**Kick-off: driverless floor sweeper for industrial halls**

Our customers run warehouses, factories and covered car parks around the clock. They own their machines, repair them with their own technicians, and can't spare people to sweep. We need a battery-driven, driverless dry sweeper. We plan on 300 a year, at a mid-range price; a day out of service costs the customer more than a slightly dearer part.

**Work**
- Sweep a strip at least 700 mm wide, and 2,000 m² an hour including turns.
- Take everything from fine dust to empty drink cans, 66 mm across.
- Hold 30 litres and 30 kg of litter. One person must be able to take the full container out and away without lifting it.
- Filter the discharged air to HEPA grade.
- Run 5 hours on a charge, and recharge in 2.5 hours.

**Site**
- Stay within 1,200 mm long, 950 mm wide and 1,100 mm high, everything included.
- Weigh no more than 150 kg without litter.
- Climb, stop and hold on dusty ramps of 7°.
- Use the existing charging dock. It gives 28.8 V through two horizontal power strips, centred 405 and 458 mm above the floor, with two pilot contacts between them. The machine's contacts must be dead away from the dock.

**Safety**
- Work among people, forklifts and open loading-dock edges. The functions that stop it at a touch or at an edge must reach PL d of ISO 13849-1.
- One person must be able to push a machine with a flat battery out of the way.

**Upkeep**
- Wearing parts, filter and battery are changed on site with hand tools, with the main bodywork left in place.

We have a fabrication and machining shop with electrical assembly. Regular suppliers cover castings, forgings, all the common plastics and rubber processes, springs, finishing, drives and electronics.

## Design

**What the floor and the ramp ask**

At 700 mm wide, 2,000 m² an hour needs 0.8 m/s without a pause. Turns and overlaps take perhaps 40% of the time, so I set the top speed at 1.4 m/s. The machine comes to 130 kg, or 160 kg with litter. On 7° that needs 160 × 9.81 × sin 7° = 191 N, plus some 47 N of rolling drag.

**Two side brushes, one roller, and a hopper that leaves by the back**

A 480 mm roller lifts the litter. With one side brush the strip would run from 240 mm on one side to about 411 on the other: 651 mm, too narrow. Two brushes, 208 mm either side of the centre, sweep about 820 mm when pressed down.

The roller throws litter over itself into a hopper behind. A hopper ahead of it would make the throw shorter, but it would sit behind bumper, brushes and front wheel, with no straight way out. The rear one rolls out between the drive wheels.

That decides the drive. Hub motors sit outside the frame and leave the hopper 486 mm wide, with 36 litres under its sill. Inboard motors that took only 60 mm a side would leave 27 litres.

One swivel castor carries the front. Its 100 mm wheel trails by 26 mm and reaches y = 468 mm, measured from the brush tips; the tunnel's front flap hangs at 471. A 125 mm wheel with that trail would hit the flap.

**A welded frame carries the load, and plastic covers it**

The frame is laser-cut S235 sheet, mostly 4 mm, with a 5 mm deck and a box-section mast. Tabs and slots locate the plates for welding, so 300 frames a year need little fixturing. The side plates stand 500 mm apart and carry the roller arms, brush rocker, wheels and hopper rollers. An upper deck holds battery, filter and fan near the driven axle.

Body, handle, hopper and filter housing are rotomoulded HDPE: large hollow shapes from modest tools. They need generous corners and steps that the melt can follow, and all but the handle are routed open afterwards. Cheeks and top cover are formed ABS. Smaller shells with bosses and ribs are injection moulded. The two sensor pods are printed in PA12.

**Getting a can over the roller**

The roller is 200 mm across. A 2,000 rpm motor drives it through 16 and 60 teeth, at 533 rpm and 5.6 m/s at the tips. Rising to the hopper's sill at 330 mm takes √(2 × 9.81 × 0.33) = 2.5 m/s, so there is speed left for the turn under the hood. The drive gives 3.4 N m at the roller, or 34 N at the bristle tips; bristle drag has to be measured.

The motor lies on the arms' pivot, so the belt keeps its length as the roller lifts. The arms let the roller sink 24 mm as it wears, and rise 45 mm. With about 8 kg on the arms, the lift actuator needs less than 300 N at the worn end, where its lever is shortest at 39 mm. It gives 500 N. The same type lifts the brushes with ample reserve, as they need less than 100 N. Slots at both lower pins let brushes and roller ride up over bumps.

A fixed front skirt would either push cans along or leak air. I hang the skirt on a gate that rises 68 mm, which puts its lip 72 mm off the floor. Gate and roller lift, the machine rolls over the can, the gate shuts, and the roller comes down on it.

**Dust**

The fan draws air under the skirts, through hopper and pleated filter, and blows it out at the back. It stands on the clean side. A vibration motor on a sprung beater cleans the pleats. In the last part of its travel the hopper climbs four rollers, which lift it off the floor against the filter's seal; a compression latch closes the mouth seal. A steel plate spreads the latch's pull over the HDPE wall, and two screws take it to the frame.

**Wheels, brakes and grip**

The ramp needs (191 + 47) × 0.088 / 2 = 10.5 N m per wheel; each hub motor is rated at 16. Grip is the tighter limit. I estimate the empty machine's centre of gravity 149 mm behind the castor's contact and 356 mm high, on a base of 322 mm. Facing down 7°, the braked wheels carry only 32% of the weight and need a friction of 0.38.

Spring brakes hold without power; each needs at least 191 × 0.088 / 2 = 8.4 N m, which has still to be specified. A button under the handle opens them while there is charge; a latching lever behind each wheel does it with a flat battery.

**Battery and dock**

Five hours at an average 330 W is 1,650 Wh. Lead-acid at 35 Wh/kg would weigh 47 kg and take the machine to about 159 kg. I choose an 18 kg lithium iron phosphate battery: 25.6 V × 75 Ah = 1,920 Wh. The dock's pilot contacts feed the coil of a two-pole charge relay, so all contacts are dead elsewhere.

**Seeing, touching and stopping**

A lidar on the mast looks over the machine; depth camera, sonars and side sensors cover what is near. Five floor sensors and a simple drop sensor look for edges. From 1.4 m/s I estimate 840 mm to react and stop on level, dusty floor, against 860 mm of warning.

The bumper slides 12 mm on four rods, and its switches trip at 5. A contact strip runs along its lower edge. That travel can't absorb a stop from full speed, so the lidar must slow the machine first. A safety controller reads floor sensors, bumper switches and contact strip, and cuts the wheels' torque. It doesn't read the lidar, so before release a safety laser scanner must be added and tested, to slow the machine for people; its place and cost have to be worked out.

**Leads**

The motor drivers' supply leads are 10 mm² behind an 80 A fuse. Leads pass the deck and side plates in grommets and climb along the mast; moving units get slack loops. The control board sits under a sealed hood on the mast.

**Building and mending it**

The frame is welded and coated first. Then come bumper guides, brush rocker, castor, gate, roller and wheels, then electronics, filter and hopper. The body drops over the wired chassis, followed by battery, bumper, column, cheeks, head and cover. The side brushes go on last.

One wing screw frees each side brush. With the hopper out, the roller's half shells come through a hatch, and two knurled screws release the filter. The battery comes out through the top after eight cover screws and its clamp.

**Check against the brief**

- **Size:** met, at about 1,055 × 830 × 990 mm including bristles, against 1,200 × 950 × 1,100. The length is with the side brushes lifted, when they reach 25 mm further forward.
- **Mass:** met, at 130 kg against 150.
- **Strip width:** met with new brushes pressed down, at about 820 mm; to be tested with worn ones, because the strip narrows.
- **Area:** to be tested. 1.4 m/s × 0.7 m gives 3,500 m² an hour before turns and overlaps.
- **Cans:** to be tested. The lip clears them by 6 mm, but they must squeeze past the bristles. Only 65 mm lie between the flap's screws and the roller's body under the bristles, so the roller has to ride up; if cans jam, the tunnel must grow.
- **Litter:** 30 litres is met with 36 under the sill. The 30 kg isn't shown: the HDPE's creep at wheels and rollers has to be worked out. The full hopper rolls out on four wheels that don't swivel, so drawing and steering it are to be tested. Tipping some 35 kg takes two people or a lift.
- **Clean air:** a HEPA filter is fitted; leakage at the seals is to be tested.
- **Run time:** to be tested. At the estimated average of 330 W it is 5.8 hours; with roller, brushes, fan and computer all at rated power, 510 W, it falls below 4. An average above 384 W needs a larger battery.
- **Recharge:** not shown, as the brief gives no dock current: 2.5 hours takes at least 30 A, which the customer has to confirm. At the 38 A I assumed, it is 75 Ah / 38 A = 2 hours; the taper at the end is to be tested.
- **Ramp:** torque is met. Climbing forwards takes a friction of 0.26, but backing up takes 0.47 until the castor has swung round, and slips at 0.4, so more weight has to go over the drive wheels. Holding on dust is to be tested, because of the 0.38. Stopping is missed: at a friction of 0.4 the empty machine, facing down, slows by only some 0.05 m/s² and would need about 18 m from 1.4 m/s. It has to come down dusty ramps at a crawl, and below 0.38 even that slides on. So before release the castor needs a spring brake with a hand release that can be reached from outside: with all three wheels braked, holding takes only tan 7° = 0.12. Its fit is still to be checked, as the wheel swings within 3 mm of the front flap, and its torque has to be worked out, so that a hard stop doesn't tip the machine forward. The model still lacks this brake, with its hand release, the safety laser scanner and the contact edge at the back.
- **Dock:** heights are met, with contacts at 404.5 and 457.5 mm, dead when away. They lie 75 mm behind the front of the bumper's contact strip, so we must ask the customer how far the dock's strips stand out.
- **PL d:** missed at a touch. When the bumper's switches trip, 7 mm of its travel are left, against 840 mm to react and stop from 1.4 m/s on level, dusty floor; only the lidar slows the machine before that, and the safety controller doesn't read it. This needs the safety laser scanner. At the back nothing senses a touch, though it may reverse at 0.3 m/s; a contact edge has to be added there. The stop at an edge is to be assessed. The 20 mm of spare warning there is the weakest figure, and it holds only on a level floor. The castor's brake must widen it; the stop then has to be measured, on dust and on ramps.
- **Pushing a flat machine:** to be tested; rolling drag is about 47 N with a full hopper, plus that of the motors and of any brushes left down.
- **Upkeep:** met for side brushes, roller shells, filter and battery, with the body left on. Changing belt, rubber skirts and tyres is to be tested.
- **Price:** not costed. Fifteen different injection-moulded pieces are a heavy tooling load for 300 machines a year.

design.py (build123d, millimetres) builds the pieces and their assembly, and ends with product, the parts list, where each made piece names the folder of its shop programs. Its other words: bodies: what moves as one, the first standing still; joins: how the copies of a body hold; joints: a tree, each at 0 in the pose drawn; stops: copies that meet at the end of a range; loops: pins that close a linkage; couples: gears, screws, belts and cables; rolls: how it runs on the floor; springs: their two ends; cables: drawn only; order: each copy with the way it comes from, and how far; show: about six seconds of the product at work; along: threaded on before the wire is fixed; carries: the load of its use; yearly: how many are made in a year; spec: the ratings, loads, sizes and flows of such a product; drives: what moves each axis. Part 1 of 5:

FILE: design.py
"""X is the robot's left, y runs rearward from the brush tips, z up from the floor."""

import math
from functools import cache

from build123d import *


X, Y, Z = Vector(1, 0, 0), Vector(0, 1, 0), Vector(0, 0, 1)
SIDES = (1, -1)
UP = (Align.CENTER, Align.CENTER, Align.MIN)
DOWN = (Align.CENTER, Align.CENTER, Align.MAX)
CLEAR = {3: 3.4, 4: 4.5, 5: 5.5, 6: 6.6, 8: 9}  # clearance holes
PITCH = {3: 0.5, 4: 0.7, 5: 0.8, 6: 1, 8: 1.25}
PILOT = 2.3  # for the 2.9 tapping screws
INSERT_HOLE, CLINCH_HOLE, RIVET_HOLE = {3: 4, 4: 5}, {4: 5.4}, 7  # for heat-set inserts, clinch nuts and M5 rivet nuts
PANEL_HOLE = 16.25  # for M16 barrels
TAB, TAB_PLAY = 30, 0.2  # the plates of each weldment locate each other by tabs and slots


def tan(degrees):
    return math.tan(math.radians(degrees))


def polar(r, degrees):
    return r * math.cos(math.radians(degrees)), r * math.sin(math.radians(degrees))


def seat(at, out, across=None):
    """Where a screw, nut or panel unit bears; its z points out of the work."""
    return Plane(Vector(at), x_dir=across, z_dir=Vector(out)).location


def out_of(place):
    return Plane(place).z_dir


def lifted(seats, by):
    return [s * Pos(0, 0, by) for s in seats]


def opposite(seats, grip):
    """The seats on the far side of the work, for nuts."""
    return [s * Pos(0, 0, -grip) * Rot(180, 0, 0) for s in seats]


def flipped(place):
    """The same seat on the other side of the robot."""
    p, n = place.position, out_of(place)
    return seat((-p.X, p.Y, p.Z), (-n.X, n.Y, n.Z))


def both(seats):
    return [*seats, *map(flipped, seats)]


def on_skin(body, start, way):
    """The seat where a line from start first meets a curved body."""
    hits = [hit for hit in body.find_intersection_points(Axis(start, way)) if (hit[0] - Vector(start)).dot(Vector(way)) > 0]
    point, normal = min(hits, key=lambda hit: (hit[0] - Vector(start)).length)
    return seat(point, normal if normal.dot(Vector(way)) < 0 else -normal)


def outline(corners, r=0):
    """A polygon; each corner is (u, v), rounded by r, or (u, v, its own radius)."""
    turn = sum(a[0] * b[1] - b[0] * a[1] for a, b in zip(corners, [*corners[1:], corners[0]]))
    corners = corners if turn > 0 else corners[::-1]
    with BuildSketch() as sketch:
        Polygon(*[c[:2] for c in corners], align=None)
        for c in corners:
            if radius := c[2] if len(c) > 2 else r:
                fillet(sketch.vertices().sort_by_distance((*c[:2], 0))[0], radius)
    return sketch.sketch


def mirrored(half):
    """The corners of a symmetric outline from those of its +u half."""
    return [*half, *[(-c[0], *c[1:]) for c in half[::-1] if c[0]]]


def rectangle(u0, u1, v0, v1, r=0):
    return outline([(u0, v0), (u1, v0), (u1, v1), (u0, v1)], r)


def grown(corners, by):
    """The corners of an outline, moved out by a distance; outside radii grow with it."""
    n, out = len(corners), []
    sense = math.copysign(1, sum(corners[k - 1][0] * c[1] - c[0] * corners[k - 1][1] for k, c in enumerate(corners)))
    for k, c in enumerate(corners):
        a, b = (Vector(c[:2]) - Vector(corners[k - 1][:2])).normalized(), (Vector(corners[(k + 1) % n][:2]) - Vector(c[:2])).normalized()
        p = Vector(c[:2]) + (a + b).cross(Z) * (sense * by / (1 + a.dot(b)))
        out.append((p.X, p.Y, *[max(r + by * math.copysign(1, sense * a.cross(b).Z), 0.5) if r else 0 for r in c[2:]]))
    return out


def prism(plane, sketch, start, end, mode=Mode.ADD):
    """Extrudes a sketch along a plane's normal, in the piece being built."""
    extrude(plane.offset(start) * sketch, end - start, dir=plane.z_dir, mode=mode)


def tapered(plane, levels):
    """A solid through outlines at heights over a plane: [(height, corners), ...]."""
    return Solid.make_loft([(plane.offset(h) * outline(corners)).face().outer_wire() for h, corners in levels], ruled=True)


def facet(point, normal, inset=0):
    """Cuts away what lies outside a plane."""
    split(bisect_by=Plane(Vector(point) - Vector(normal).normalized() * inset, z_dir=normal), keep=Keep.BOTTOM)


def ridges(solid, least=25):
    """The edges that stand out, where the surface turns by more than an angle."""
    normals = {edge: [] for edge in solid.edges()}
    for face in solid.faces():
        for edge in face.edges():
            normals[edge].append(face.normal_at(edge @ 0.5))
    return [edge for edge, n in normals.items() if n[0].get_angle(n[-1]) > least and not solid.is_inside(edge @ 0.5 + (n[0] - n[-1]).normalized() * 0.3)]


def bore(seats, d, depth, above=0.0):
    """Holes under seats."""
    with Locations(*lifted(seats, above)):
        Cylinder(d / 2, depth + above, align=DOWN, mode=Mode.SUBTRACT)


def pierce(holes, depth, above):
    """Holes of several sizes through one wall: [(seats, diameter), ...]."""
    add([s * Pos(0, 0, -depth) * Solid.make_cylinder(d / 2, depth + above) for seats, d in holes for s in seats], mode=Mode.SUBTRACT)


def bosses(seats, d, height, inside=None):
    """Drafted bosses that stand under seats, and end within a body."""
    cones = [s * Pos(0, 0, -height) * Solid.make_cone(d / 2 + height * tan(0.75), d / 2, height) for s in seats]
    add([cone & inside for cone in cones] if inside else cones)


def bent(points, t, r=None):
    """The section of a bent sheet, with an inside radius of r or one thickness; the sheet lies left of the points."""
    near, far, r = [], [], r or t
    ways = [(Vector(b) - Vector(a)).normalized() for a, b in zip(points, points[1:])]
    for p, a, b in zip(points, [ways[0], *ways], [*ways, ways[-1]]):
        q, turn = Vector(p) + Z.cross(a + b) * (t / (1 + a.dot(b))), a.cross(b).Z
        radii = (0, 0) if abs(turn) < 1e-9 else (r + t, r) if turn > 0 else (r, r + t)
        near.append((*p, radii[0]))
        far.append((q.X, q.Y, radii[1]))
    return outline(near + far[::-1])


def plate(plane, sketch, t, holes=()):
    """A flat piece; holes: [(seats, diameter), ...]."""
    with BuildPart() as part:
        prism(plane, sketch, 0, t)
        if holes:
            pierce(holes, 60, 40)
    return part.part


def tab(u, v0, v1):
    """A tab on an edge that runs along u."""
    return rectangle(u - TAB / 2, u + TAB / 2, v0, v1)


def slot(u0, u1, v0, v1):
    """The opening that takes a tab."""
    return rectangle(min(u0, u1) - TAB_PLAY / 2, max(u0, u1) + TAB_PLAY / 2, min(v0, v1) - TAB_PLAY / 2, max(v0, v1) + TAB_PLAY / 2)


def circle(u, v, d):
    with BuildSketch() as sketch:
        with Locations((u, v)):
            Circle(d / 2)
    return sketch.sketch


def rod(d, z0, z1, at=(0, 0), mode=Mode.ADD):
    with Locations((*at, z0)):
        Cylinder(d / 2, z1 - z0, align=UP, mode=mode)


def block(x0, x1, y0, y1, z0, z1, r=0, mode=Mode.ADD):
    prism(Plane.XY, rectangle(x0, x1, y0, y1, r), z0, z1, mode)


def revolved(profile, holes=()):
    """A turned piece; holes: [(seats, diameter, depth), ...]."""
    with BuildPart() as part:
        with BuildSketch(Plane.XZ):
            add(outline(profile))
        revolve(axis=Axis.Z)
        for seats, d, depth in holes:
            bore(seats, d, depth)
    return part.part


def bolt_circle(r, z, angles=(45, 135, 225, 315)):
    return [Pos(*polar(r, a), z) for a in angles]


def at_each(places, seats):
    return [p * s for p in places for s in seats]


def turned(profile):
    """A round body about z from corners (radius, z)."""
    return Solid.revolve((Plane.XZ * outline(profile)).face(), 360, Axis.Z)


def blind_thread(d, depth):
    """A tapped hole from z = 0 upward, with the drill's point beyond the thread."""
    core, end = (d - PITCH[d]) / 2, depth + 1.9 * PITCH[d]
    return turned([(0, 0), (d / 2, 0), (d / 2, depth), (core, depth), (core, end), (0, end + 0.6 * core)])


def other_hand(part):
    with BuildPart() as other:
        add(part)
        mirror(about=Plane.YZ, mode=Mode.REPLACE)
    return other.part


SIDE_VIEW = Plane.YZ  # sketches in (y, z), extruded along x
FRONT_VIEW = Plane.XZ  # sketches in (x, z), extruded along -y

# ---- Axes
WHEEL_Y, WHEEL_R = 740, 88
BRUSH_X, BRUSH_R, BRUSH_LEAN = 208, 207, 3  # the tufts end where they touch the floor, and their bending is left out
BRUSH_PIVOT = (430, 215)  # y, z
ARM_PIVOT = (425, 135)  # y, z
ROLLER_R = 100
BRUSH_LIFT = (-7.5, 2)  # degrees: for travel the front tips rise 55; for pressure and wear the hubs sink 8
ROLLER_LIFT = (-9, 16)  # degrees: 24 down, 45 up; a stripe 40 wide takes 2, which leaves 22 for wear
CASTOR_Y = 392  # as far forward as the side brushes allow
BUMPER_TRAVEL, HOPPER_TRAVEL = 12, 350
DECK_Z, DECK_T, PLATE = 254, 5, 4  # top of the deck, its thickness, and the frame's other sheet
DECK_UNDER = DECK_Z - DECK_T
FRAME_X = 250  # inside of the side plates
FILTER_Z = 448  # underside of the filter deck, which carries battery, filter and fan over the driven wheels

# ---- Hull: the one shape that body and cheeks are cut from
HULL_ROWS = [(30, 136, 1034, 116), (170, 136, 1027, 116), (310, 140, 1007, 114), (450, 156, 977, 111), (590, 189, 946, 108), (730, 228, 916, 103), (900, 280, 878, 97)]  # z, front y, rear y, front radius
HULL_X, HULL_FLARE, HULL_LEAN = 268, 0.018, 0.033  # half width at the seam's foot, and its change along y and z
REAR_R, REAR_CROWN = 100, 26
SEAM_Y, SEAM_LEAN, SEAM_GAP, LAP = 272, 5, 0.8, 52
RIM_Y, RIM_Z, RIM_SLOPE = 250, 798, 5.7  # the plane that the cover stands on
BODY_WALL, MELT_R, SHELL_WALL, GAP = 6, 2.2, 3, 0.3
BODY_STEP = [(640, DECK_Z), (705, 150)]  # y, z of the drop beside the wheels
RIM = Plane((0, RIM_Y, RIM_Z), x_dir=X, z_dir=(0, -tan(RIM_SLOPE), 1))
SEAM_NORMAL = Vector(0, -1, tan(SEAM_LEAN))


def pierced(shell, holes):
    """A moulding with the holes that are drilled in it afterwards."""
    with BuildPart() as part:
        add(shell)
        pierce(holes, SHELL_WALL + 1, 1)
    return part.part


def side_x(y, z):
    return HULL_X + HULL_FLARE * (y - SEAM_Y) - HULL_LEAN * (z - DECK_Z)


FLANK = Plane((side_x(0, 0), 0, 0), x_dir=(HULL_FLARE, 1, 0), z_dir=(1, -HULL_FLARE, HULL_LEAN))  # the flat left side; sketches in (y, z)


def plan(front_x, front, rear_x, rear, front_r, rear_r, crown):
    """A level outline: straight front and sides, crowned back."""
    with BuildSketch() as sketch:
        with BuildLine():
            Polyline((-rear_x, rear - crown), (-front_x, front), (front_x, front), (rear_x, rear - crown))
            ThreePointArc((rear_x, rear - crown), (0, rear), (-rear_x, rear - crown))
        make_face()
        fillet(sketch.vertices().sort_by(Axis.Y)[2:], rear_r)
        fillet(sketch.vertices().sort_by(Axis.Y)[:2], front_r)
    return sketch.sketch


@cache
def hull(inset=0):
    with BuildPart() as part:
        loft([Pos(0, 0, z) * plan(side_x(front, z) - inset, front + inset, side_x(rear - REAR_CROWN, z) - inset, rear - inset, r - inset, REAR_R - inset, REAR_CROWN - inset / 5)
              for z, front, rear, r in HULL_ROWS])
    return part.part


# ---- Body
RAMP = 27  # the steps under cheeks and door slope, so that the melt can follow them
SEAM = [on_skin(hull(SHELL_WALL + GAP), (400, SEAM_Y + (z - DECK_Z) * tan(SEAM_LEAN), z), -X).position for z in (DECK_Z, 620, RIM_Z + 10)]
BROW = dict(tip=(500, 662), apex=(705, 788), top=(748, 838), under=(706, 752))  # y, z of the crease over each side
BROW_OUT, BROW_ROUND, BROW_BLEND = 25, 14, 8
POCKETS = [[(648, 686, 14), (446, 584, 12), (440, 432, 12), (668, 612, 14)],
           [(712, 600, 14), (540, 288, 12), (722, 300, 14), (760, 572, 20)]]
POCKET_DEPTH, POCKET_FLOOR = 7, 3
DIMPLE, DIMPLE_R, DIMPLE_DEPTH = on_skin(hull(), (400, 888, 378), -X), 110, 4  # the dish in each rear corner
DOOR = [(312, 279, 8), (486, 279, 8), (486, 381, 8), (312, 381, 8)]
DOOR_T = 3
DOOR_OPENING = rectangle(348, 460, 296, 364, 8)  # to the isolator and the charging socket
TOP_OPENING = outline(mirrored([(190, 230), (190, 835, 70)]))
FRONT_OPENING = outline(mirrored([(243, 240), (243, 345, 20), (190, 760, 20), (190, 830)]))
FLOOR_OPENING = outline(mirrored([(243, 200), (243, 290, 8), (214, 300, 8), (214, 524, 8), (262, 534, 8), (262, 606, 8), (268, 616, 8), (268, 925, 8), (248, 962, 8),
                                  (248, 1050)]))  # passes over the wired chassis
HOPPER_OPENING = outline(mirrored([(248, 135), (248, 434, 10)]))
VENTS = Sketch() + [rectangle(a, a + 130, z, z + 11, 5.3) for a in (-145, 15) for z in range(660, 800, 22)]  # too narrow for a finger
CHEEK_SCREWS = [on_skin(hull(), (400, y, z), -X) for y, z in ((292, 780), (266, 544), (238, 286))]
TAIL_LAMPS = both([on_skin(hull(), (175, 1100, 520), -Y)])
REAR_SONARS = both([on_skin(hull(), (95, 1100, 500), -Y)])
BRAKE_SWITCH = [on_skin(hull(), (0, 1100, 560), -Y)]  # under the handle
BACK_SCREWS = both([on_skin(hull(), (25, 1100, 476), -Y)])  # tie the back to the frame beside the latch
DOOR_AT = FLANK.location
DOOR_SCREW = [Pos(331, 325, 0)]
DOOR_PEGS = [Pos(470, z, -DOOR_T) for z in (300, 360)]
BODY_BOLT_X, BODY_BOLT_Y = 231, (335, 420, 505)
BODY_BOLTS = both([seat((BODY_BOLT_X, y, DECK_Z + BODY_WALL + PLATE), Z) for y in BODY_BOLT_Y])
BOLT_WAYS, BOLT_WAY_D = both([seat((BODY_BOLT_X, y, RIM_Z + (y - RIM_Y) * tan(RIM_SLOPE)), Z) for y in BODY_BOLT_Y]), 15  # under the cover, for bolt and socket
CLAMP_SCREWS = both([seat((BODY_BOLT_X, y, DECK_Z), -Z) for y in (378, 462)])  # their heads are the body's pilots in the deck
LATCH_SEAT = on_skin(hull(), (0, 1100, 455), -Y)
LATCH_AT = seat(LATCH_SEAT.position, out_of(LATCH_SEAT), -X)
LATCH_PLATE = (36, 16, 44)  # half width, and reach below and above the latch, of the steel plate that backs it
LATCH_GRIP = BODY_WALL + 0.3 + PLATE  # the wall, its crown over the plate's width, and the plate


def flank_point(at, out=0):
    return FLANK.from_local_coords((*at, out))


@cache
def brow(inset=0):
    """The wedge that rises out of the left side toward the pod."""
    tip, top, under, apex = flank_point(BROW["tip"]), flank_point(BROW["top"]), flank_point(BROW["under"]), flank_point(BROW["apex"], BROW_OUT)
    with BuildPart() as part:
        prism(FLANK, rectangle(350, 850, 560, 930), -14 - inset, 40)
        for a, b in ((top, tip), (tip, under), (under, top)):
            normal = (a - apex).cross(b - apex)
            facet(apex, normal if normal.X > 0 else -normal, inset)
    return part.part


def dent(corners, depth, slope, inset=0, radius=0):
    """A hollow in the left side, with sloping flanks."""
    hollow = tapered(FLANK, [(h - inset, grown(corners, inset * tan(slope / 2) + h / tan(slope))) for h in (-depth, 1 + inset)])
    return hollow.fillet(radius, hollow.faces().filter_by(FLANK).sort_by(Axis.X)[0].edges()) if radius else hollow


@cache
def body_form(inset=0):
    """The body as the mould gives it, or made smaller all round."""
    (y0, z0), (y1, z1) = BODY_STEP
    with BuildPart() as lap:  # the cheeks lie on this step
        add(hull(inset + SHELL_WALL + GAP))
        facet((0, SEAM_Y - LAP, DECK_Z), SEAM_NORMAL, inset)
        facet((0, SEAM_Y + 20, DECK_Z), -SEAM_NORMAL)
    with BuildPart() as part:
        add(hull(inset))
        facet((0, SEAM_Y - 8, DECK_Z), SEAM_NORMAL)
        for a, b in zip(SEAM, SEAM[1:]):
            out = Vector(tan(RAMP), 1, 0).cross(b - a)
            for side in SIDES:
                facet((side * a.X, a.Y, a.Z), (side * out.X, out.Y, out.Z), inset)
        wedge = offset(brow(BROW_ROUND).solid(), BROW_ROUND - inset, mode=Mode.PRIVATE)
        add([wedge, other_hand(wedge)])
        fillet([e for e in part.edges() if BROW["tip"][0] < e.center().Y < BROW["top"][0] and e.length < 300 and abs(abs((e @ 0.5).X) + inset - side_x((e @ 0.5).Y, (e @ 0.5).Z)) < 0.3], BROW_BLEND + inset)
        add(lap.part)
        dents = [dent(p, POCKET_DEPTH, 45, inset, POCKET_FLOOR + inset) for p in POCKETS]
        dents.append(DIMPLE * Pos(0, 0, DIMPLE_R - DIMPLE_DEPTH) * Rot(90, 0, 0) * Rot(0, 0, 90) * Solid.make_sphere(DIMPLE_R + inset))
        add([*dents, *map(other_hand, dents)], mode=Mode.SUBTRACT)
        add(dent(grown(DOOR, DOOR_T / tan(RAMP) + 0.4), DOOR_T, RAMP, inset), mode=Mode.SUBTRACT)
        facet(RIM.origin, RIM.z_dir, inset)
        prism(SIDE_VIEW, outline(grown([(100, z0), (y0, z0), (y1, z1), (1100, z1), (1100, 1000), (100, 1000)], -inset)), -400, 400, Mode.INTERSECT)
    return part.part


@cache
def body_room():
    """The room inside; the melt rounds its corners."""
    room = body_form(BODY_WALL).solid()
    return room.fillet(MELT_R, ridges(room))


def make_body():
    with BuildPart() as part:
        add(body_form())
        add(body_room(), mode=Mode.SUBTRACT)
        with BuildPart(mode=Mode.SUBTRACT):
            prism(Plane.XY, TOP_OPENING, 700, 900)
            facet(RIM.origin, -RIM.z_dir, -15)
        with BuildPart(mode=Mode.SUBTRACT):
            prism(FRONT_VIEW, FRONT_OPENING, -320, -200)
            facet((0, SEAM_Y - LAP + 10, DECK_Z), -SEAM_NORMAL)
        prism(Plane.XY, FLOOR_OPENING, 140, DECK_Z + 10, Mode.SUBTRACT)
        prism(FRONT_VIEW, HOPPER_OPENING + VENTS, -1050, -875, Mode.SUBTRACT)
        prism(SIDE_VIEW, DOOR_OPENING, 250, 290, Mode.SUBTRACT)
        pierce(BODY_HOLES, BODY_WALL + 1.5, 1.5)
    return part.part


def make_body_clamp():
    """Spreads the bolts' load over the body's foot."""
    shape = rectangle(BODY_BOLT_X - 10, BODY_BOLT_X + 10, BODY_BOLT_Y[0] - 12, BODY_BOLT_Y[-1] + 12, 3)
    return plate(Plane.XY.offset(DECK_Z + BODY_WALL), shape, PLATE, [(BODY_BOLTS[:3], CLEAR[5]), (CLAMP_SCREWS[:2], 4)])


def door_form():
    return plate(Plane.XY.offset(-DOOR_T), outline(DOOR), DOOR_T)


def make_door():
    with BuildPart() as part:
        add(door_form())
        with Locations(*DOOR_PEGS):
            Cylinder(2, 5, align=DOWN)
        bore(DOOR_SCREW, CLEAR[4], DOOR_T)
    return part.part


# ---- Handle: its own frame leans with the body's back
HANDLE_AT = Pos(0, 887, 860) * Rot(12.4, 0, 0)
HANDLE_SIDE = [(-196, -31, 6), (-92, 31, 60), (150, -6), (150, -52), (30, -52, 50), (-24, -112, 120), (-104, -272, 8), (-128, -272, 8), (-128, -152, 60)]
HANDLE_PLAN = mirrored([(286, -260), (286, 134, 190)])
HANDLE_GRIPS = [(66, -140, 8), (204, -140, 8), (204, 90, 108), (66, 90, 16)]
HANDLE_WALL, HANDLE_ROUND, HANDLE_LEG, HANDLE_PARTING = 3.5, 18, 28, -31
HANDLE_EDGE = 6  # the smallest radius that the powder fills
HANDLE_SHOULDER, HANDLE_SLOPE = -23, 17  # above this height the outside leans in


def handle_hollow(inset=0):
    """The room between the handle's legs."""
    with BuildPart() as part:
        prism(Plane.XY, outline(grown(HANDLE_PLAN, inset - HANDLE_LEG)), -400, -50 + inset)
        fillet(part.edges().group_by(Axis.Z)[-1], 6 + inset)
    return part.part


@cache
def handle_core(inset):
    """The handle with sharp edges, made smaller all round."""
    (v0, h0, _), (v1, h1) = HANDLE_SIDE[1:3]
    with BuildPart() as part:
        shoulder = HANDLE_SHOULDER - inset * tan(HANDLE_SLOPE / 2)
        add(tapered(Plane.XY, [(h, grown(HANDLE_PLAN, -inset - max(h - shoulder, 0) * tan(HANDLE_SLOPE))) for h in (-320, shoulder, 80)]))
        facet((0, v0, h0), (0, h0 - h1, v1 - v0), inset)
        fillet([e for e in part.faces().sort_by(Axis.Z)[-1].edges() if e.center().Y > -220], HANDLE_ROUND - inset)
        prism(SIDE_VIEW, outline(grown([HANDLE_SIDE[0], (v0 + 52, h0 + 32), (v1, h0 + 32), *HANDLE_SIDE[3:]], -inset)), -300, 300, Mode.INTERSECT)
        add(handle_hollow(inset), mode=Mode.SUBTRACT)
        for side in SIDES:
            prism(Plane.XY, outline(grown([(side * u, v, r) for u, v, r in HANDLE_GRIPS], inset)), -100, 100, Mode.SUBTRACT)
        wedge = brow(-GAP - inset)
        add([HANDLE_AT.inverse() * s for s in (hull(-GAP - inset), wedge, other_hand(wedge))], mode=Mode.SUBTRACT)
    return part.part


@cache
def handle_form(inset=0):
    """The handle, or the room in it, with every edge rounded."""
    return offset(handle_core(HANDLE_EDGE).solid(), HANDLE_EDGE - inset, mode=Mode.PRIVATE)


def make_handle():
    with BuildPart() as part:
        add(handle_form())
        add(handle_form(HANDLE_WALL), mode=Mode.SUBTRACT)
        pierce([(at_each([HANDLE_AT.inverse()], seats), d) for seats, d in HANDLE_HOLES], HANDLE_WALL + 1, 1)
        bore(at_each([HANDLE_AT.inverse()], HANDLE_WAYS), 10, HANDLE_LEG + 1, 1)
    return part.part


# ---- Side pods, in the frame of the handle's outer face
POD_AT = Plane((HANDLE_PLAN[0][0], 0, 0), x_dir=Y, z_dir=X)
POD = [(714, 787, 3), (795, 692, 3), (814, 761, 3), (770, 808, 3)]
POD_HUMP = [(744, 768, 3), (774, 738, 3), (798, 752, 3), (792, 774, 3), (762, 780, 3)]
POD_T, POD_HIGH = 2.5, 13
POD_SCREWS = [POD_AT.location * Pos(y, z, POD_T) for y, z in ((733, 783), (790, 724))]
POD_EYE = [POD_AT.location * Pos(773, 761, POD_HIGH)]


@cache
def pod_form():
    with BuildPart() as part:
        add(tapered(POD_AT, [(0, POD), (POD_T, grown(POD, -0.5))]))
        add(tapered(POD_AT, [(POD_T, grown(POD_HUMP, 1.5)), (POD_HIGH, grown(POD_HUMP, -2))]))
    return part.part


def make_pod_left():
    with BuildPart() as part:
        add(pod_form())
        add(tapered(POD_AT, [(0, grown(POD_HUMP, 0)), (POD_HIGH - POD_T, grown(POD_HUMP, -3.5))]), mode=Mode.SUBTRACT)
        bore(POD_SCREWS, CLEAR[3], POD_T)
        bore(POD_EYE, 10.3, POD_T)
    return part.part


def make_pod_right():
    return other_hand(make_pod_left())


# ---- Cheeks and their corner bezels
CHEEK_X, CHEEK_Z = 98, 256
STRIP_AT = on_skin(hull(), (130, 0, 703), Y)
STRIP_LONG, STRIP_WIDE = 82, 17
STRIP_SLOT = rectangle(130 - 6.5, 130 + 6.5, 703 - 36, 703 + 36, 6)
CHEEK_TOP_SCREW = [on_skin(hull(), (133, 0, 770), Y)]
BEZEL = [(CHEEK_X + 0.5, CHEEK_Z + 1, 1), (224, CHEEK_Z + 1, 2), (240, 298, 30), (222, 327, 24), (CHEEK_X + 0.5, 327, 1)]  # x, z
BEZEL_Y, BEZEL_WALL = 128, 2.5
SONAR_D, SONAR_WELL = 22.25, (18, 15.5, 5)  # the hole for its barrel; radius at the rim and at the floor, depth
SONAR = [seat((198, BEZEL_Y + SONAR_WELL[2], 292), -Y)]
SONAR_HOLE = rectangle(198 - 21, 198 + 21, 292 - 21, 292 + 21, 20)
BEZEL_SCREWS = [on_skin(hull(SHELL_WALL), (x, 300, 292), -Y) for x in (114, 146)]


def make_cheek_left():
    with BuildPart() as part:
        add(hull())
        add(hull(SHELL_WALL), mode=Mode.SUBTRACT)
        facet((0, SEAM_Y, DECK_Z), -SEAM_NORMAL, SEAM_GAP)
        facet((CHEEK_X, 0, 0), -X)
        facet((0, 0, CHEEK_Z), -Z)
        facet((0, 0, RIM_Z), Z, SEAM_GAP)
        prism(FRONT_VIEW, STRIP_SLOT + SONAR_HOLE, -260, -100, Mode.SUBTRACT)
        pierce(CHEEK_HOLES, SHELL_WALL + 1, 1)
    return part.part


def make_cheek_right():
    return other_hand(make_cheek_left())


@cache
def bezel_form(inset=0):
    front = FRONT_VIEW.offset(-BEZEL_Y)
    with BuildPart() as part:
        add(tapered(front, [(-70, grown(BEZEL, 0.7 - inset)), (0, grown(BEZEL, -0.3 - inset))]))
        facet((0, BEZEL_Y, 0), -Y, inset)
        facet((219, BEZEL_Y, 0), (0.7, -1, 0), inset)
        rim, floor, depth = SONAR_WELL
        with Locations(SONAR[0] * Pos(0, 0, -inset)):
            Cone(floor + 0.6 * inset, rim + 0.6 * inset, depth, align=UP, mode=Mode.SUBTRACT)
    return part.part


def bezel_shell():
    posts = [seat(s.position, Y) for s in BEZEL_SCREWS]
    with BuildPart() as part:
        add(bezel_form())
        add(bezel_form(BEZEL_WALL), mode=Mode.SUBTRACT)
        bosses(posts, 7, 16, bezel_form(1))
        add(hull(-0.05), mode=Mode.SUBTRACT)
        bore(posts, PILOT, posts[0].position.Y - BEZEL_Y - 2)
    return part.part


def make_bezel_left():
    return pierced(bezel_shell(), [(SONAR, SONAR_D)])


def make_bezel_right():
    return other_hand(make_bezel_left())


# ---- Top cover, on the RIM plane
COVER_EDGE, COVER_TOP = 20, 48
COVER_ROWS = [(0.6, 249.5, -4.5, 258, 639, 101, REAR_R, REAR_CROWN), (COVER_EDGE, 248.5, 2.5, 257, 636, 99, REAR_R - 1, REAR_CROWN),
              (COVER_TOP, 198, 128, 205, 574, 95, 70, 16)]  # height, then as for plan
BEACON_AT = seat((0, 486, 892), Z)
PLINTH_R, PLINTH_SLOPE = 48, 48
PLATEAU = RIM.offset(COVER_TOP)
CONSOLE_OPENING = rectangle(-176, 122, 346, 502, 8)


@cache
def cover_form(inset=0, skirt=0):
    """With skirt, the edge runs on below the rim."""
    def level(row, h, by):
        _, front_x, front, rear_x, rear, front_r, rear_r, crown = row
        return RIM.offset(h) * plan(front_x - by, front + by, rear_x - by, rear - by, front_r - by, rear_r - by, crown)

    foot, edge, top = COVER_ROWS
    start = [a + (a - b) * skirt / (edge[0] - foot[0]) for a, b in zip(foot, edge)]
    with BuildPart() as part:
        loft([level(start, start[0], inset), level(edge, edge[0] - 0.65 * inset, 1.02 * inset), level(top, top[0] - inset, 0.2 * inset)], ruled=True)
        fillet([e for e in part.edges() if all(abs(RIM.to_local_coords(v.center()).Z - edge[0]) < 4 for v in e.vertices())], 10 - inset)
        with Locations(BEACON_AT * Pos(0, 0, -inset)):
            r = PLINTH_R - inset * tan(PLINTH_SLOPE / 2)
            Cone(r + 36 / tan(PLINTH_SLOPE), r, 36, align=DOWN)
        fillet([e for e in part.edges(Select.LAST) if e.geom_type != GeomType.LINE and e.center().Z < BEACON_AT.position.Z - 10], 5 + inset)
    return part.part


def make_cover():
    with BuildPart() as part:
        add(cover_form())
        add(cover_form(SHELL_WALL, 5), mode=Mode.SUBTRACT)
        prism(RIM, CONSOLE_OPENING + COVER_NOTCH, -5, 60, Mode.SUBTRACT)
        pierce(COVER_HOLES, SHELL_WALL + 1, 1)
    return part.part


COVER_NOTCH = rectangle(-99.5, 99.5, -20, 106, 6)  # clears the head, so that the cover lifts off alone
COVER_SCREWS = both([on_skin(cover_form(), (x, y, 1000), -Z) for x, y in ((226, 540), (229.1, 735))])
COVER_FRONT_SCREWS = both([on_skin(cover_form(), (x, y, 1000), -Z) for x, y in ((133, 280), (107, 316))])

# ---- Console, in the frame of its sloping face
CONSOLE_AT = PLATEAU.location * Pos(0, 322, 28) * Rot(-6.5, 0, 0)
CONSOLE = [(-190, 0, 6), (150, 0, 6), (150, 205, 6), (-190, 205, 6)]
CONSOLE_WALL = 2.5
SCREEN, SCREEN_V = (250, 166), 102
SCREEN_AT = CONSOLE_AT * Pos(0, SCREEN_V, 0.1)  # on a film of adhesive
BUTTON_HOLES = [Pos(-154, v, 0) for v in (50, 108, 158)]
BUTTONS = at_each([CONSOLE_AT], BUTTON_HOLES)


def console_form(inset=0):
    return tapered(Plane.XY, [(-40, grown(CONSOLE, 3 - inset)), (-inset, grown(CONSOLE, -inset))])


def make_console():
    foot = CONSOLE_AT.inverse() * PLATEAU.location
    with BuildPart() as part:
        add(console_form())
        add(console_form(CONSOLE_WALL), mode=Mode.SUBTRACT)
        facet(foot.position, -out_of(foot))
        prism(Plane.XY.shift_origin((0, SCREEN_V, 0)), rectangle(-SCREEN[0] / 2 + 6, SCREEN[0] / 2 - 6, -SCREEN[1] / 2 + 8, SCREEN[1] / 2 - 8, 3), -4, 1, Mode.SUBTRACT)
        bore(BUTTON_HOLES, 22.3, CONSOLE_WALL)
    return part.part


# ---- Column and sensor head
COLUMN_X, COLUMN_FLARE = 95, 0.018
COLUMN_FRONT = [(114, 200), (114, 496), (150, 612), (175, 692)]  # y, z
COLUMN_BACK = [(146, CHEEK_Z + 1), (203, 610.5)]
COLUMN_LEDGE_X, COLUMN_LEDGE_DRAFT = 106, 4  # a ledge on each side wall lies behind the cheek, and carries its inner edge
COLUMN_COVE = 1.5  # radius of its inside corners
CONTACT_Z, CONTACT_WINDOW = 431, (140, 90)
DOCK_Z, DOCK_WINDOW = 297, (48, 47)
COLUMN_SCREWS = both([seat((81, COLUMN_FRONT[0][0], CONTACT_Z), -Y)])
BRACKET_Y, BRACKET_TOP = 123, 496
COLUMN_RIB_T, COLUMN_RIB_DRAFT = 1.6, 0.75  # thickness at the tip, and degrees
COLUMN_RIBS = [(0, 266), (COLUMN_SCREWS[0].position.X, CONTACT_Z), (0, BRACKET_TOP - 3)]  # inner x, z; they stand on the bracket, and the middle ones tie the bosses
HEAD_FRONT = [(129, 540), (166, 668), (147, 848), (187, 886)]
HEAD_Z, HEAD_TOP = 612, 886
HEAD_PULL = X.cross(Vector(0, *HEAD_FRONT[3]) - Vector(0, *HEAD_FRONT[2])).normalized()  # square to the brow
HEAD_FACETS = [((53, 147, 848), (0.54, -0.59, 0.6)), ((80, 200, HEAD_TOP), (0.8, -0.02, 0.6))]
HEAD_BACK = ((0, 304, HEAD_TOP), (0, 0.65, 0.76))
HEAD_EDGE = [(100, HEAD_Z), (202, HEAD_Z), *[tuple(RIM.from_local_coords((0, row[2] + 1, row[0] - 2.4)))[1:] for row in COVER_ROWS], (380, 900), (100, 900)]
RECESS = mirrored([(67, 638, 10), (69, 790, 10), (44, 825, 8)])  # x, z
RECESS_BACK = [(208, 620), (208, 658), (172, 757), (190, 800), (190, 840)]  # y, z
LIDAR_AT = seat((0, 250, HEAD_TOP), Z)
PEDESTAL_SCREWS = at_each([LIDAR_AT], bolt_circle(27, 0))
LIDAR_WAY = LIDAR_AT * Pos(0, -5, 0)  # for the lidar's lead
HEAD_HOLES = [(PEDESTAL_SCREWS, CLEAR[4]), ([LIDAR_WAY], 25)]
RECESS_SCREWS = both([seat((36, RECESS_BACK[3][0], 812), -Y)])


def on_recess(z):
    (y0, z0), (y1, z1) = RECESS_BACK[1:3]
    return seat((0, y0 + (y1 - y0) * (z - z0) / (z1 - z0), z), (0, z0 - z1, y1 - y0), X)


SPOT_LAMP, FRONT_CAMERA = [on_recess(695)], [on_recess(741)]


@cache
def column_form(inset=0):
    with BuildPart() as part:
        prism(SIDE_VIEW, outline(grown([*COLUMN_FRONT, (260, 692), (260, 200)], -inset)), -110, 110)
        for s in SIDES:
            facet((s * COLUMN_X, 130, 0), (s, -COLUMN_FLARE, 0), inset)
        corners = [e for e in part.edges() if abs(e.center().X) > 90 and e.center().Y < 170 and 210 < e.center().Z < 680]
        if inset:
            fillet(corners, COLUMN_COVE)
        else:
            chamfer(corners, 2)
    return part.part


@cache
def column_with_ledges(inset=0):
    """The column's form and the ledges behind the cheeks, or with inset the room behind both."""
    with BuildPart() as part:
        block(-120, 120, 100, 260, 220, 660)
        add(hull(SHELL_WALL + GAP + inset), mode=Mode.INTERSECT)
        if not inset:
            for s in SIDES:
                facet((s * COLUMN_LEDGE_X, 130, 0), (s, -tan(COLUMN_LEDGE_DRAFT), 0))
        add(column_form(inset))
        fillet([e for e in part.edges(Select.LAST) if e.geom_type != GeomType.LINE and 90 < abs(e.center().X) < 100 and e.length > 300], COLUMN_COVE + inset)
    return part.part


def column_rib(x, z):
    """A rib that runs from x to the left side wall."""
    deep = BRACKET_Y - COLUMN_FRONT[0][0]
    tip = [(x, z - COLUMN_RIB_T / 2), (COLUMN_X, z - COLUMN_RIB_T / 2), (COLUMN_X, z + COLUMN_RIB_T / 2), (x, z + COLUMN_RIB_T / 2)]
    return tapered(FRONT_VIEW, [(-BRACKET_Y, tip), (deep - BRACKET_Y, grown(tip, deep * tan(COLUMN_RIB_DRAFT)))]) & column_form(1)


def make_column():
    ribs = [column_rib(x, z) for x, z in COLUMN_RIBS]
    with BuildPart() as part:
        add(column_with_ledges())
        add(column_with_ledges(SHELL_WALL), mode=Mode.SUBTRACT)
        bosses(opposite(COLUMN_SCREWS, BRACKET_Y - COLUMN_FRONT[0][0]), 9, 7)
        add([*ribs, *map(other_hand, ribs)])
        prism(SIDE_VIEW, outline([(100, CHEEK_Z), *COLUMN_BACK, (100, HEAD_Z)]), -120, 120, Mode.INTERSECT)
        for z, (w, h), r in ((CONTACT_Z, CONTACT_WINDOW, 10), (DOCK_Z, DOCK_WINDOW, 2)):
            prism(FRONT_VIEW, rectangle(-w / 2, w / 2, z - h / 2, z + h / 2, r), -120, -110, Mode.SUBTRACT)
        add([s * Pos(0, 0, -10) * Solid.make_cone(2.4, 2.25, 10) for s in COLUMN_SCREWS], mode=Mode.SUBTRACT)
    return part.part


@cache
def head_form(inset=0):
    with BuildPart() as part:
        prism(SIDE_VIEW, outline(grown([*HEAD_FRONT, (700, HEAD_TOP), (700, 540)], -inset)), -120, 120)
        for s in SIDES:
            facet((s * (COLUMN_X + 0.3), 150, HEAD_Z), (s, -COLUMN_FLARE, 0.008), inset)
            for (x, y, z), (a, b, c) in HEAD_FACETS:
                facet((s * x, y, z), (s * a, b, c), inset)
        facet(*HEAD_BACK, inset)
    return part.part


def head_window():
    """The opening for the insert, with its edges along the mould's pull."""
    (y0, z0), (y1, z1) = HEAD_FRONT[1:3]
    rim = Plane((0, 155, 0), x_dir=X, z_dir=-Y) * outline([(x, z + (8 if z < z0 else -6), r) for x, z, r in RECESS])
    return Solid.extrude(rim.face().moved(Location(HEAD_PULL * 25)), HEAD_PULL * -55)


def head_shell():
    with BuildPart() as part:
        add(head_form())
        add(head_form(SHELL_WALL), mode=Mode.SUBTRACT)
        prism(SIDE_VIEW, outline(HEAD_EDGE), -120, 120, Mode.INTERSECT)
        add(head_window(), mode=Mode.SUBTRACT)
    return part.part


def make_head():
    return pierced(head_shell(), HEAD_HOLES)


@cache
def insert_form(wall=0):
    """The recess, or with wall the insert's back."""
    with BuildPart() as part:
        add(tapered(FRONT_VIEW, [(-225, grown(RECESS, wall - 3)), (-140, grown(RECESS, wall + 2))]))
        prism(SIDE_VIEW, outline(grown([(100, 620), *RECESS_BACK, (100, 840)], wall)), -100, 100, Mode.INTERSECT)
    return part.part


def make_head_insert():
    with BuildPart() as part:
        add(insert_form(2.5))
        add(insert_form(), mode=Mode.SUBTRACT)
        add(head_form(SHELL_WALL + 0.05), mode=Mode.INTERSECT)
        bore(RECESS_SCREWS, CLEAR[4], 2.5)
        pierce([([seat((s * Pos(0, 0, -1.25)).position, -Y)], d) for s, d in ((SPOT_LAMP[0], 40.4), (FRONT_CAMERA[0], 12.5))], 12, 12)
    return part.part


# ---- Bumper
BUMPER_X, BUMPER_Y, BUMPER_END, BUMPER_CREASE, BUMPER_TOP = 360, 40, 272, 216, DECK_Z - 0.5
BUMPER_PLAN = [(0, BUMPER_Y - 2, 1500), (290, 56, 125), (BUMPER_X, 248, 40), (BUMPER_X, 330)]
BUMPER_CROWN = [(0, 111, 1500), (266, 120, 90), (312, 252, 40), (312, 330)]
BUMPER_INSIDE = mirrored([(262, 128, 100), (279, 340)])
BUMPER_EDGE = [(0, 134), (95, 134), (205, 172), (BUMPER_END, 174), (BUMPER_END, 260), (0, 260)]  # y, z
BUMPER_FOOT = 130
EDGE_LIVE, EDGE_BASE, EDGE_PROUD, EDGE_RIB = 7, 3, 5, 2.5  # the live part of the contact edge stands proud of shell and screw heads, and is met first
EDGE_HIGH, EDGE_FLANGE_T, EDGE_BEAD = 15, 1, 1.5  # above it runs a plain flange with a bead, which takes the screws


def bumper_plan(half, by):
    return grown([*half, *[(-c[0], *c[1:]) for c in half[:0:-1]]], by)


@cache
def bumper_form(inset=0):
    return tapered(Plane.XY, [(BUMPER_FOOT, bumper_plan(BUMPER_PLAN, -inset)), (BUMPER_CREASE - 0.55 * inset, bumper_plan(BUMPER_PLAN, -1.5 - inset)),
                              (BUMPER_TOP - inset, bumper_plan(BUMPER_CROWN, -0.3 * inset))])


BUMPER_SCREWS = [on_skin(bumper_form(), (0, 0, 163), Y), *both([on_skin(bumper_form(), (200, 0, 163), Y), on_skin(bumper_form(), (500, 226, 188), -X)])]
EDGE_SCREWS = both([on_skin(bumper_form(), (251, 0, BUMPER_EDGE[0][1] + EDGE_LIVE + 3.5), Y)])
EDGE_LEAD = [on_skin(bumper_form(), (-24, 0, BUMPER_EDGE[0][1] + EDGE_LIVE - 1), Y)]  # between the brushes
BUMPER_HOLES = [(BUMPER_SCREWS + EDGE_LEAD, CLEAR[4]), (EDGE_SCREWS, PILOT)]


def bumper_shell():
    with BuildPart() as part:
        add(bumper_form())
        add(bumper_form(SHELL_WALL), mode=Mode.SUBTRACT)
        prism(SIDE_VIEW, outline(BUMPER_EDGE), -400, 400, Mode.INTERSECT)
        prism(Plane.XY, outline(BUMPER_INSIDE), BUMPER_TOP - 4, BUMPER_TOP + 1, Mode.SUBTRACT)
    return part.part


def make_bumper():
    return pierced(bumper_shell(), BUMPER_HOLES)


def edge_band(low, high, proud):
    """A band along the bumper's lower edge, which rises toward its ends."""
    line = BUMPER_EDGE[:3]
    with BuildPart() as part:
        add(bumper_form(-proud))
        prism(SIDE_VIEW, outline([*[(y, z + low) for y, z in line], *[(y, z + high) for y, z in line[::-1]]]), -400, 400, Mode.INTERSECT)
    return part.part


def make_contact_edge():
    with BuildPart() as part:
        add(edge_band(0.2, EDGE_HIGH - 0.2, EDGE_FLANGE_T))
        add([edge_band(0, EDGE_LIVE, EDGE_BASE), edge_band(EDGE_HIGH - EDGE_BEAD, EDGE_HIGH, EDGE_BASE)])
        add([edge_band(z, z + EDGE_RIB, EDGE_PROUD) for z in (0.5, 4)])
        add(bumper_form(-0.05), mode=Mode.SUBTRACT)
        bore(lifted(EDGE_SCREWS, EDGE_FLANGE_T), 3.1, 2, 1)
    return part.part


# ---- Side skirts, fenders and wheel caps
LOW_HEAD = (8, 0.25)  # of a rivet nut: diameter and height
SKIRT_X, SKIRT_TOP, SKIRT_CREASE = 351, DECK_UNDER - LOW_HEAD[1], 213  # the ends of the bumper pass with 4 to spare
SKIRT_TIP_Y, SKIRT_TIP_Z = 234, (153, 170)  # a tongue reaches forward under the bumper's end
SKIRT_EDGE = [(266, 260), (266, SKIRT_TIP_Z[1], 2), (SKIRT_TIP_Y, SKIRT_TIP_Z[1], 2), (SKIRT_TIP_Y, SKIRT_TIP_Z[0], 2), (368, SKIRT_TIP_Z[0], 10), (428, 62, 12), (WHEEL_Y - 94, 56), (WHEEL_Y - 0.4, 56), (WHEEL_Y - 0.4, 260)]  # y, z
SKIRT_NOSE = ((SKIRT_X, 596, 210), (0.62, 0.66, 0.42))
FENDER_X, FENDER_R, FENDER_FLARE, ARCH_R, FENDER_FOOT = 349, 108, 12, 95, 54
SKIRT_NUTS = [seat((284, y, SKIRT_TOP), Z) for y in (330, 590)]  # screwed to the deck from above
SKIRT_SCREWS = lifted(both(SKIRT_NUTS), DECK_Z - SKIRT_TOP)
STAY_SCREW = [seat((SKIRT_X, 292, 168), X)]
SKIRT_TILT = 1.5  # the mould opens this far above the level, so that the ledge has draft


def arch(r, foot):
    return [(WHEEL_Y - r, foot), (WHEEL_Y + r, foot), (WHEEL_Y + r, WHEEL_R + r, r - 0.5), (WHEEL_Y - r, WHEEL_R + r, r - 0.5)]


@cache
def fender_form(inset=0):
    return tapered(SIDE_VIEW, [(250, arch(FENDER_R - inset + (FENDER_X - 250) * tan(FENDER_FLARE), 20)), (FENDER_X - inset, arch(FENDER_R - 0.8 * inset, 20))])


@cache
def skirt_form(inset=0):
    with BuildPart() as part:
        prism(SIDE_VIEW, rectangle(SKIRT_TIP_Y - 36, WHEEL_Y, 20, SKIRT_TOP - inset), 250, SKIRT_X - inset)
        facet((SKIRT_X, 0, SKIRT_CREASE), (38, 0, 47), inset)
        facet(*SKIRT_NOSE, inset)
        facet((SKIRT_X, WHEEL_Y - FENDER_R - 4, 0), (1, 0.7, 0), inset)
        add(fender_form(inset))
    return part.part


def skirt_shell():
    with BuildPart() as part:
        add(skirt_form())
        add(skirt_form(SHELL_WALL), mode=Mode.SUBTRACT)
        prism(SIDE_VIEW, outline(SKIRT_EDGE), 274, 400, Mode.INTERSECT)
        facet(FLANK.origin, -FLANK.z_dir, 2 * GAP)
        prism(SIDE_VIEW, outline(arch(ARCH_R, 10)), 300, 400, Mode.SUBTRACT)
        bore(STAY_SCREW, CLEAR[4], SHELL_WALL)
    return part.part


def make_skirt_left():
    return pierced(skirt_shell(), [(SKIRT_NUTS, RIVET_HOLE)])


def make_skirt_right():
    return other_hand(make_skirt_left())


FENDER_POSTS = [seat((side_x(WHEEL_Y + y, WHEEL_R + z), WHEEL_Y + y, WHEEL_R + z), -X) for y, z in (polar(117.5, a) for a in (45, 80))]  # screwed from inside the body
FENDER_SCREWS = lifted(FENDER_POSTS, BODY_WALL + 0.08)


def make_fender_left():
    with BuildPart() as part:
        add(fender_form())
        add(fender_form(SHELL_WALL), mode=Mode.SUBTRACT)
        bosses(lifted(FENDER_POSTS, 1), 6.5, 40, fender_form(1))
        facet((FENDER_X, WHEEL_Y + 0.4, 0), (-tan(1), -1, 0))
        facet((FENDER_X, 0, FENDER_FOOT), (-tan(1), 0, -1))
        facet(FLANK.origin, -FLANK.z_dir, 0.02)
        prism(SIDE_VIEW, outline(arch(ARCH_R, 10)), 300, 400, Mode.SUBTRACT)
        add([s * Pos(0, 0, -34) * Solid.make_cone(PILOT / 2 - 0.3, PILOT / 2 + 0.05, 35) & fender_form(1.6) for s in FENDER_POSTS], mode=Mode.SUBTRACT)
    return part.part


def make_fender_right():
    return other_hand(make_fender_left())


CAP_R, CAP_TOP_R, CAP_HIGH, CAP_WALL = 65, 47, 14, 2.5
CAP_SCREWS = [Pos(*polar(56, a), 3) for a in (65, 185, 305)]


def cap_form(inset=0):
    return turned([(0, 0), (CAP_R - inset, 0), (CAP_R - 0.3 - inset, 4 - 0.6 * inset), (CAP_TOP_R - 0.3 * inset, CAP_HIGH - inset), (0, CAP_HIGH + 1 - inset)])


def cap_wells():
    return [s * Solid.make_cone(3.6, 3.9, 12) for s in CAP_SCREWS]


def make_wheel_cap():
    with BuildPart() as part:
        add(cap_form())
        add(cap_form(CAP_WALL), mode=Mode.SUBTRACT)
        bosses(opposite(CAP_SCREWS, 3), 12, 12, cap_form(1))
        add(cap_wells(), mode=Mode.SUBTRACT)
        bore(CAP_SCREWS, CLEAR[3], 3)
    return part.part


# ---- Hopper
# It rolls in on its own wheels; in the last 65 its ledges climb four rollers in the frame, which lift it off the floor and up against the filter's seal
HOPPER_X, HOPPER_Y, HOPPER_Z, HOPPER_WALL, HOPPER_ROUND, HOPPER_COVE = 243, 701, (44, 423), 5, 7, 3  # 48 litres in all, 36 of them under the sill
HOPPER_MOUTH = rectangle(-215, 215, 330, 406, 12)  # x, z; the tunnel's hood leads the roller's throw over this sill
FILTER_Y = 842
HOPPER_VENT = rectangle(-165, 165, FILTER_Y - 44, FILTER_Y + 44, 12)  # x, y; in the lid, under the filter
HOPPER_TOP = mirrored([(229, 715, 10), (229, 942, 70), (90, 968, 300)])  # x, y; the whole top is open, for tipping and washing out
HOPPER_LID_T, HOPPER_LID_LAP, RIM_SEAL = 1.5, 9, (4, 6)  # the lid lifts off; in the robot the top seal presses it on its own seal, thickness and width
HOPPER_LID_Z = HOPPER_Z[1] + RIM_SEAL[0] - 1
LID_PEGS, LID_PEG_D = both([seat((x, y, HOPPER_LID_Z + HOPPER_LID_T), Z) for x, y in ((223, 721), (205, 931))]), 5  # they locate it in the corners of the opening
HOPPER_WAIST, HOPPER_STEP, HOPPER_RISE, LEDGE_SLOPE = 220, (6, 290), 30, 30
GUIDE_ROLLER_R, GUIDE_ROLLER_AT = 25, [(774, 238), (908, 202)]  # y, z; the front ledge passes over the rear roller
HOPPER_WHEEL_R, HOPPER_AXLE_Y, HOPPER_AXLE_D = 40, (757, 945), 10
HOPPER_WHEELS = [seat((s * HOPPER_WAIST, y, HOPPER_RISE + HOPPER_WHEEL_R), X * s) for y in HOPPER_AXLE_Y for s in SIDES]
AXLE_FLANGE, AXLE_L, AXLE_THREAD, AXLE_WASHER_T = (15, 2), 21, 11.5, 1.5  # each wheel has a stub, screwed on from inside, so that nothing crosses the dirt

HOPPER_AXLE = [(0, 0), (AXLE_FLANGE[0] - 0.5, 0), (AXLE_FLANGE[0], 0.5), AXLE_FLANGE, (HOPPER_AXLE_D / 2, AXLE_FLANGE[1]), (HOPPER_AXLE_D / 2, AXLE_L - 0.5), (HOPPER_AXLE_D / 2 - 0.5, AXLE_L), (0, AXLE_L)]
AXLE_WASHERS = opposite(HOPPER_WHEELS, HOPPER_WALL)
HOPPER_GRIP, GRIP_DEPTH = [(795, 340, 12), (915, 340, 12), (915, 380, 12), (795, 380, 12)], 28  # y, z; one in each side, to carry and tip it
HOPPER_CHANNEL = [(960, 310, 8), (1100, 310), (1100, 380), (960, 380, 8)]  # y, z; the bow lies in it
BOW_AT, BOW_SPAN, BOW_HIGH = seat((0, HOPPER_CHANNEL[0][0], 345), Y, X), 160, 40
BOW_TAPS = [seat((s * BOW_SPAN / 2, 0, 0), -Z) for s in SIDES]
BOW_WASHERS = lifted(at_each([BOW_AT], BOW_TAPS), HOPPER_WALL)
HOPPER_HOLES = [(at_each([BOW_AT], opposite(BOW_TAPS, 0)) + HOPPER_WHEELS, CLEAR[6])]


def under_ledge():
    """In side view, the recess in the hopper's side: a slope and a land for each roller."""
    (y0, z0), (y1, z1) = ((y - 5, z + GUIDE_ROLLER_R) for y, z in GUIDE_ROLLER_AT)
    return [(660, 0), (660, z0 + (y0 - 660) * tan(LEDGE_SLOPE)), (y0, z0, 15), (y1 - (z0 - z1) / tan(LEDGE_SLOPE), z0, 15), (y1, z1, 15), (1100, z1), (1100, 0)]


@cache
def hopper_core():
    """The hopper with sharp outside edges, smaller all round by their radius."""
    r, (z0, z1), (step, z) = HOPPER_ROUND, HOPPER_Z, HOPPER_STEP
    side = [(HOPPER_Y + step, z0), (1100, z0), (1100, z1), (HOPPER_Y, z1), (HOPPER_Y, z + 5), (HOPPER_Y + step, z - 10, 15)]
    with BuildPart() as part:
        prism(SIDE_VIEW, outline(grown(side, -r)), r - HOPPER_X, HOPPER_X - r)
        add(hull(r), mode=Mode.INTERSECT)
        prism(SIDE_VIEW, outline(grown(HOPPER_CHANNEL, r)), -300, 300, Mode.SUBTRACT)
        for corners, x in ((under_ledge(), HOPPER_WAIST), (HOPPER_GRIP, HOPPER_X - GRIP_DEPTH)):
            with BuildPart(mode=Mode.PRIVATE) as recess:
                prism(SIDE_VIEW, outline(grown(corners, r)), x - r, 300)
                fillet(recess.edges().group_by(Axis.X)[0], r + HOPPER_COVE)
            add([recess.part, other_hand(recess.part)], mode=Mode.SUBTRACT)
    return part.part


@cache
def hopper_form(inset=0):
    return offset(hopper_core().solid(), HOPPER_ROUND - inset, mode=Mode.PRIVATE)


def make_hopper():
    with BuildPart() as part:
        add(hopper_form())
        add(hopper_form(HOPPER_WALL), mode=Mode.SUBTRACT)
        prism(FRONT_VIEW, HOPPER_MOUTH, -HOPPER_Y - 10, -HOPPER_Y, Mode.SUBTRACT)
        prism(Plane.XY, outline(HOPPER_TOP), HOPPER_Z[1] - 10, HOPPER_Z[1], Mode.SUBTRACT)
        pierce(HOPPER_HOLES, HOPPER_WALL + 1, 1)
    return part.part


def make_hopper_lid():
    """The hopper's switch senses its steel, so the robot sweeps only with hopper and lid in place."""
    return plate(Plane.XY.offset(HOPPER_LID_Z), outline(grown(HOPPER_TOP, HOPPER_LID_LAP)) - HOPPER_VENT, HOPPER_LID_T, [(LID_PEGS, LID_PEG_D)])


def make_lid_peg():
    """Its knurl under the head bites into the lid's hole."""
    r, knurl = LID_PEG_D / 2, LID_PEG_D / 2 + 0.04
    return revolved([(0, -14), (1.5, -14), (r, -12), (r, -HOPPER_LID_T - 0.5), (knurl, -HOPPER_LID_T), (knurl, 0), (3.5, 0), (3.5, 0.6), (0, 0.6)])


def make_rim_seal():
    t, width = RIM_SEAL
    return plate(Plane.XY.offset(HOPPER_LID_Z - t), outline(grown(HOPPER_TOP, width + 0.5)) - outline(grown(HOPPER_TOP, 0.5)), t)


def make_hopper_axle():
    with BuildPart() as part:
        add(revolved(HOPPER_AXLE))
        add(blind_thread(6, AXLE_THREAD), mode=Mode.SUBTRACT)
    return part.part


def make_hopper_wheel():
    r = HOPPER_AXLE_D / 2 + 0.15
    return revolved([(r, 2.3), (10, 2.3), (10, 6), (30, 6), (30, 2), (HOPPER_WHEEL_R, 2, 4), (HOPPER_WHEEL_R, 22, 4), (30, 22), (30, 15), (r, 15)])


def make_axle_cap():
    return revolved([(HOPPER_AXLE_D / 2, 15.4), (9.5, 15.4), (9.5, 22.5, 4), (0, 22.5), (0, 21.5), (HOPPER_AXLE_D / 2, 21.5)])


def make_bow():
    with BuildPart() as part:
        for by, mode in ((6, Mode.ADD), (-6, Mode.SUBTRACT)):
            prism(FRONT_VIEW, outline(mirrored([(BOW_SPAN / 2 + by, 0), (BOW_SPAN / 2 + by, BOW_HIGH - 6 + by, 16 + by)])), -9, 9, mode)
        bore(BOW_TAPS, 6, 14)
    return part.part


# ---- Side brushes, in the brush's own frame: the bristle tips lie on z = 0
DISC_R, DISC_Z, DRUM_R, DRUM_Z, DISC_TOP, DISC_WALL = 121, 72, 90, 96, 122, 3
TUFTS, TUFT_D, DISC_SEAM = 60, 6.5, 1.2
DRIVE_PINS = [Pos(0, s * 27, DISC_TOP) for s in SIDES]


def disc_form(inset=0):
    with BuildPart() as part:
        add(turned([(0, DISC_Z), (DISC_R - 1.2 * inset, DISC_Z), (DISC_R - 3 - inset, DISC_Z + 7 - 0.7 * inset), (DRUM_R - inset, DRUM_Z - 0.6 * inset),
                    (DRUM_R - 1.5 - inset, DISC_TOP - inset), (0, DISC_TOP - inset)]))
        lug = mirrored([(21 - inset, 60), (21 - inset, 103 - inset, 1)])
        for a in range(0, 360, 90):
            add(Rot(0, 0, a) * tapered(Plane.XY, [(DISC_Z, lug), (DISC_TOP - 2 - inset, grown(lug, -1.2))]))
    return part.part
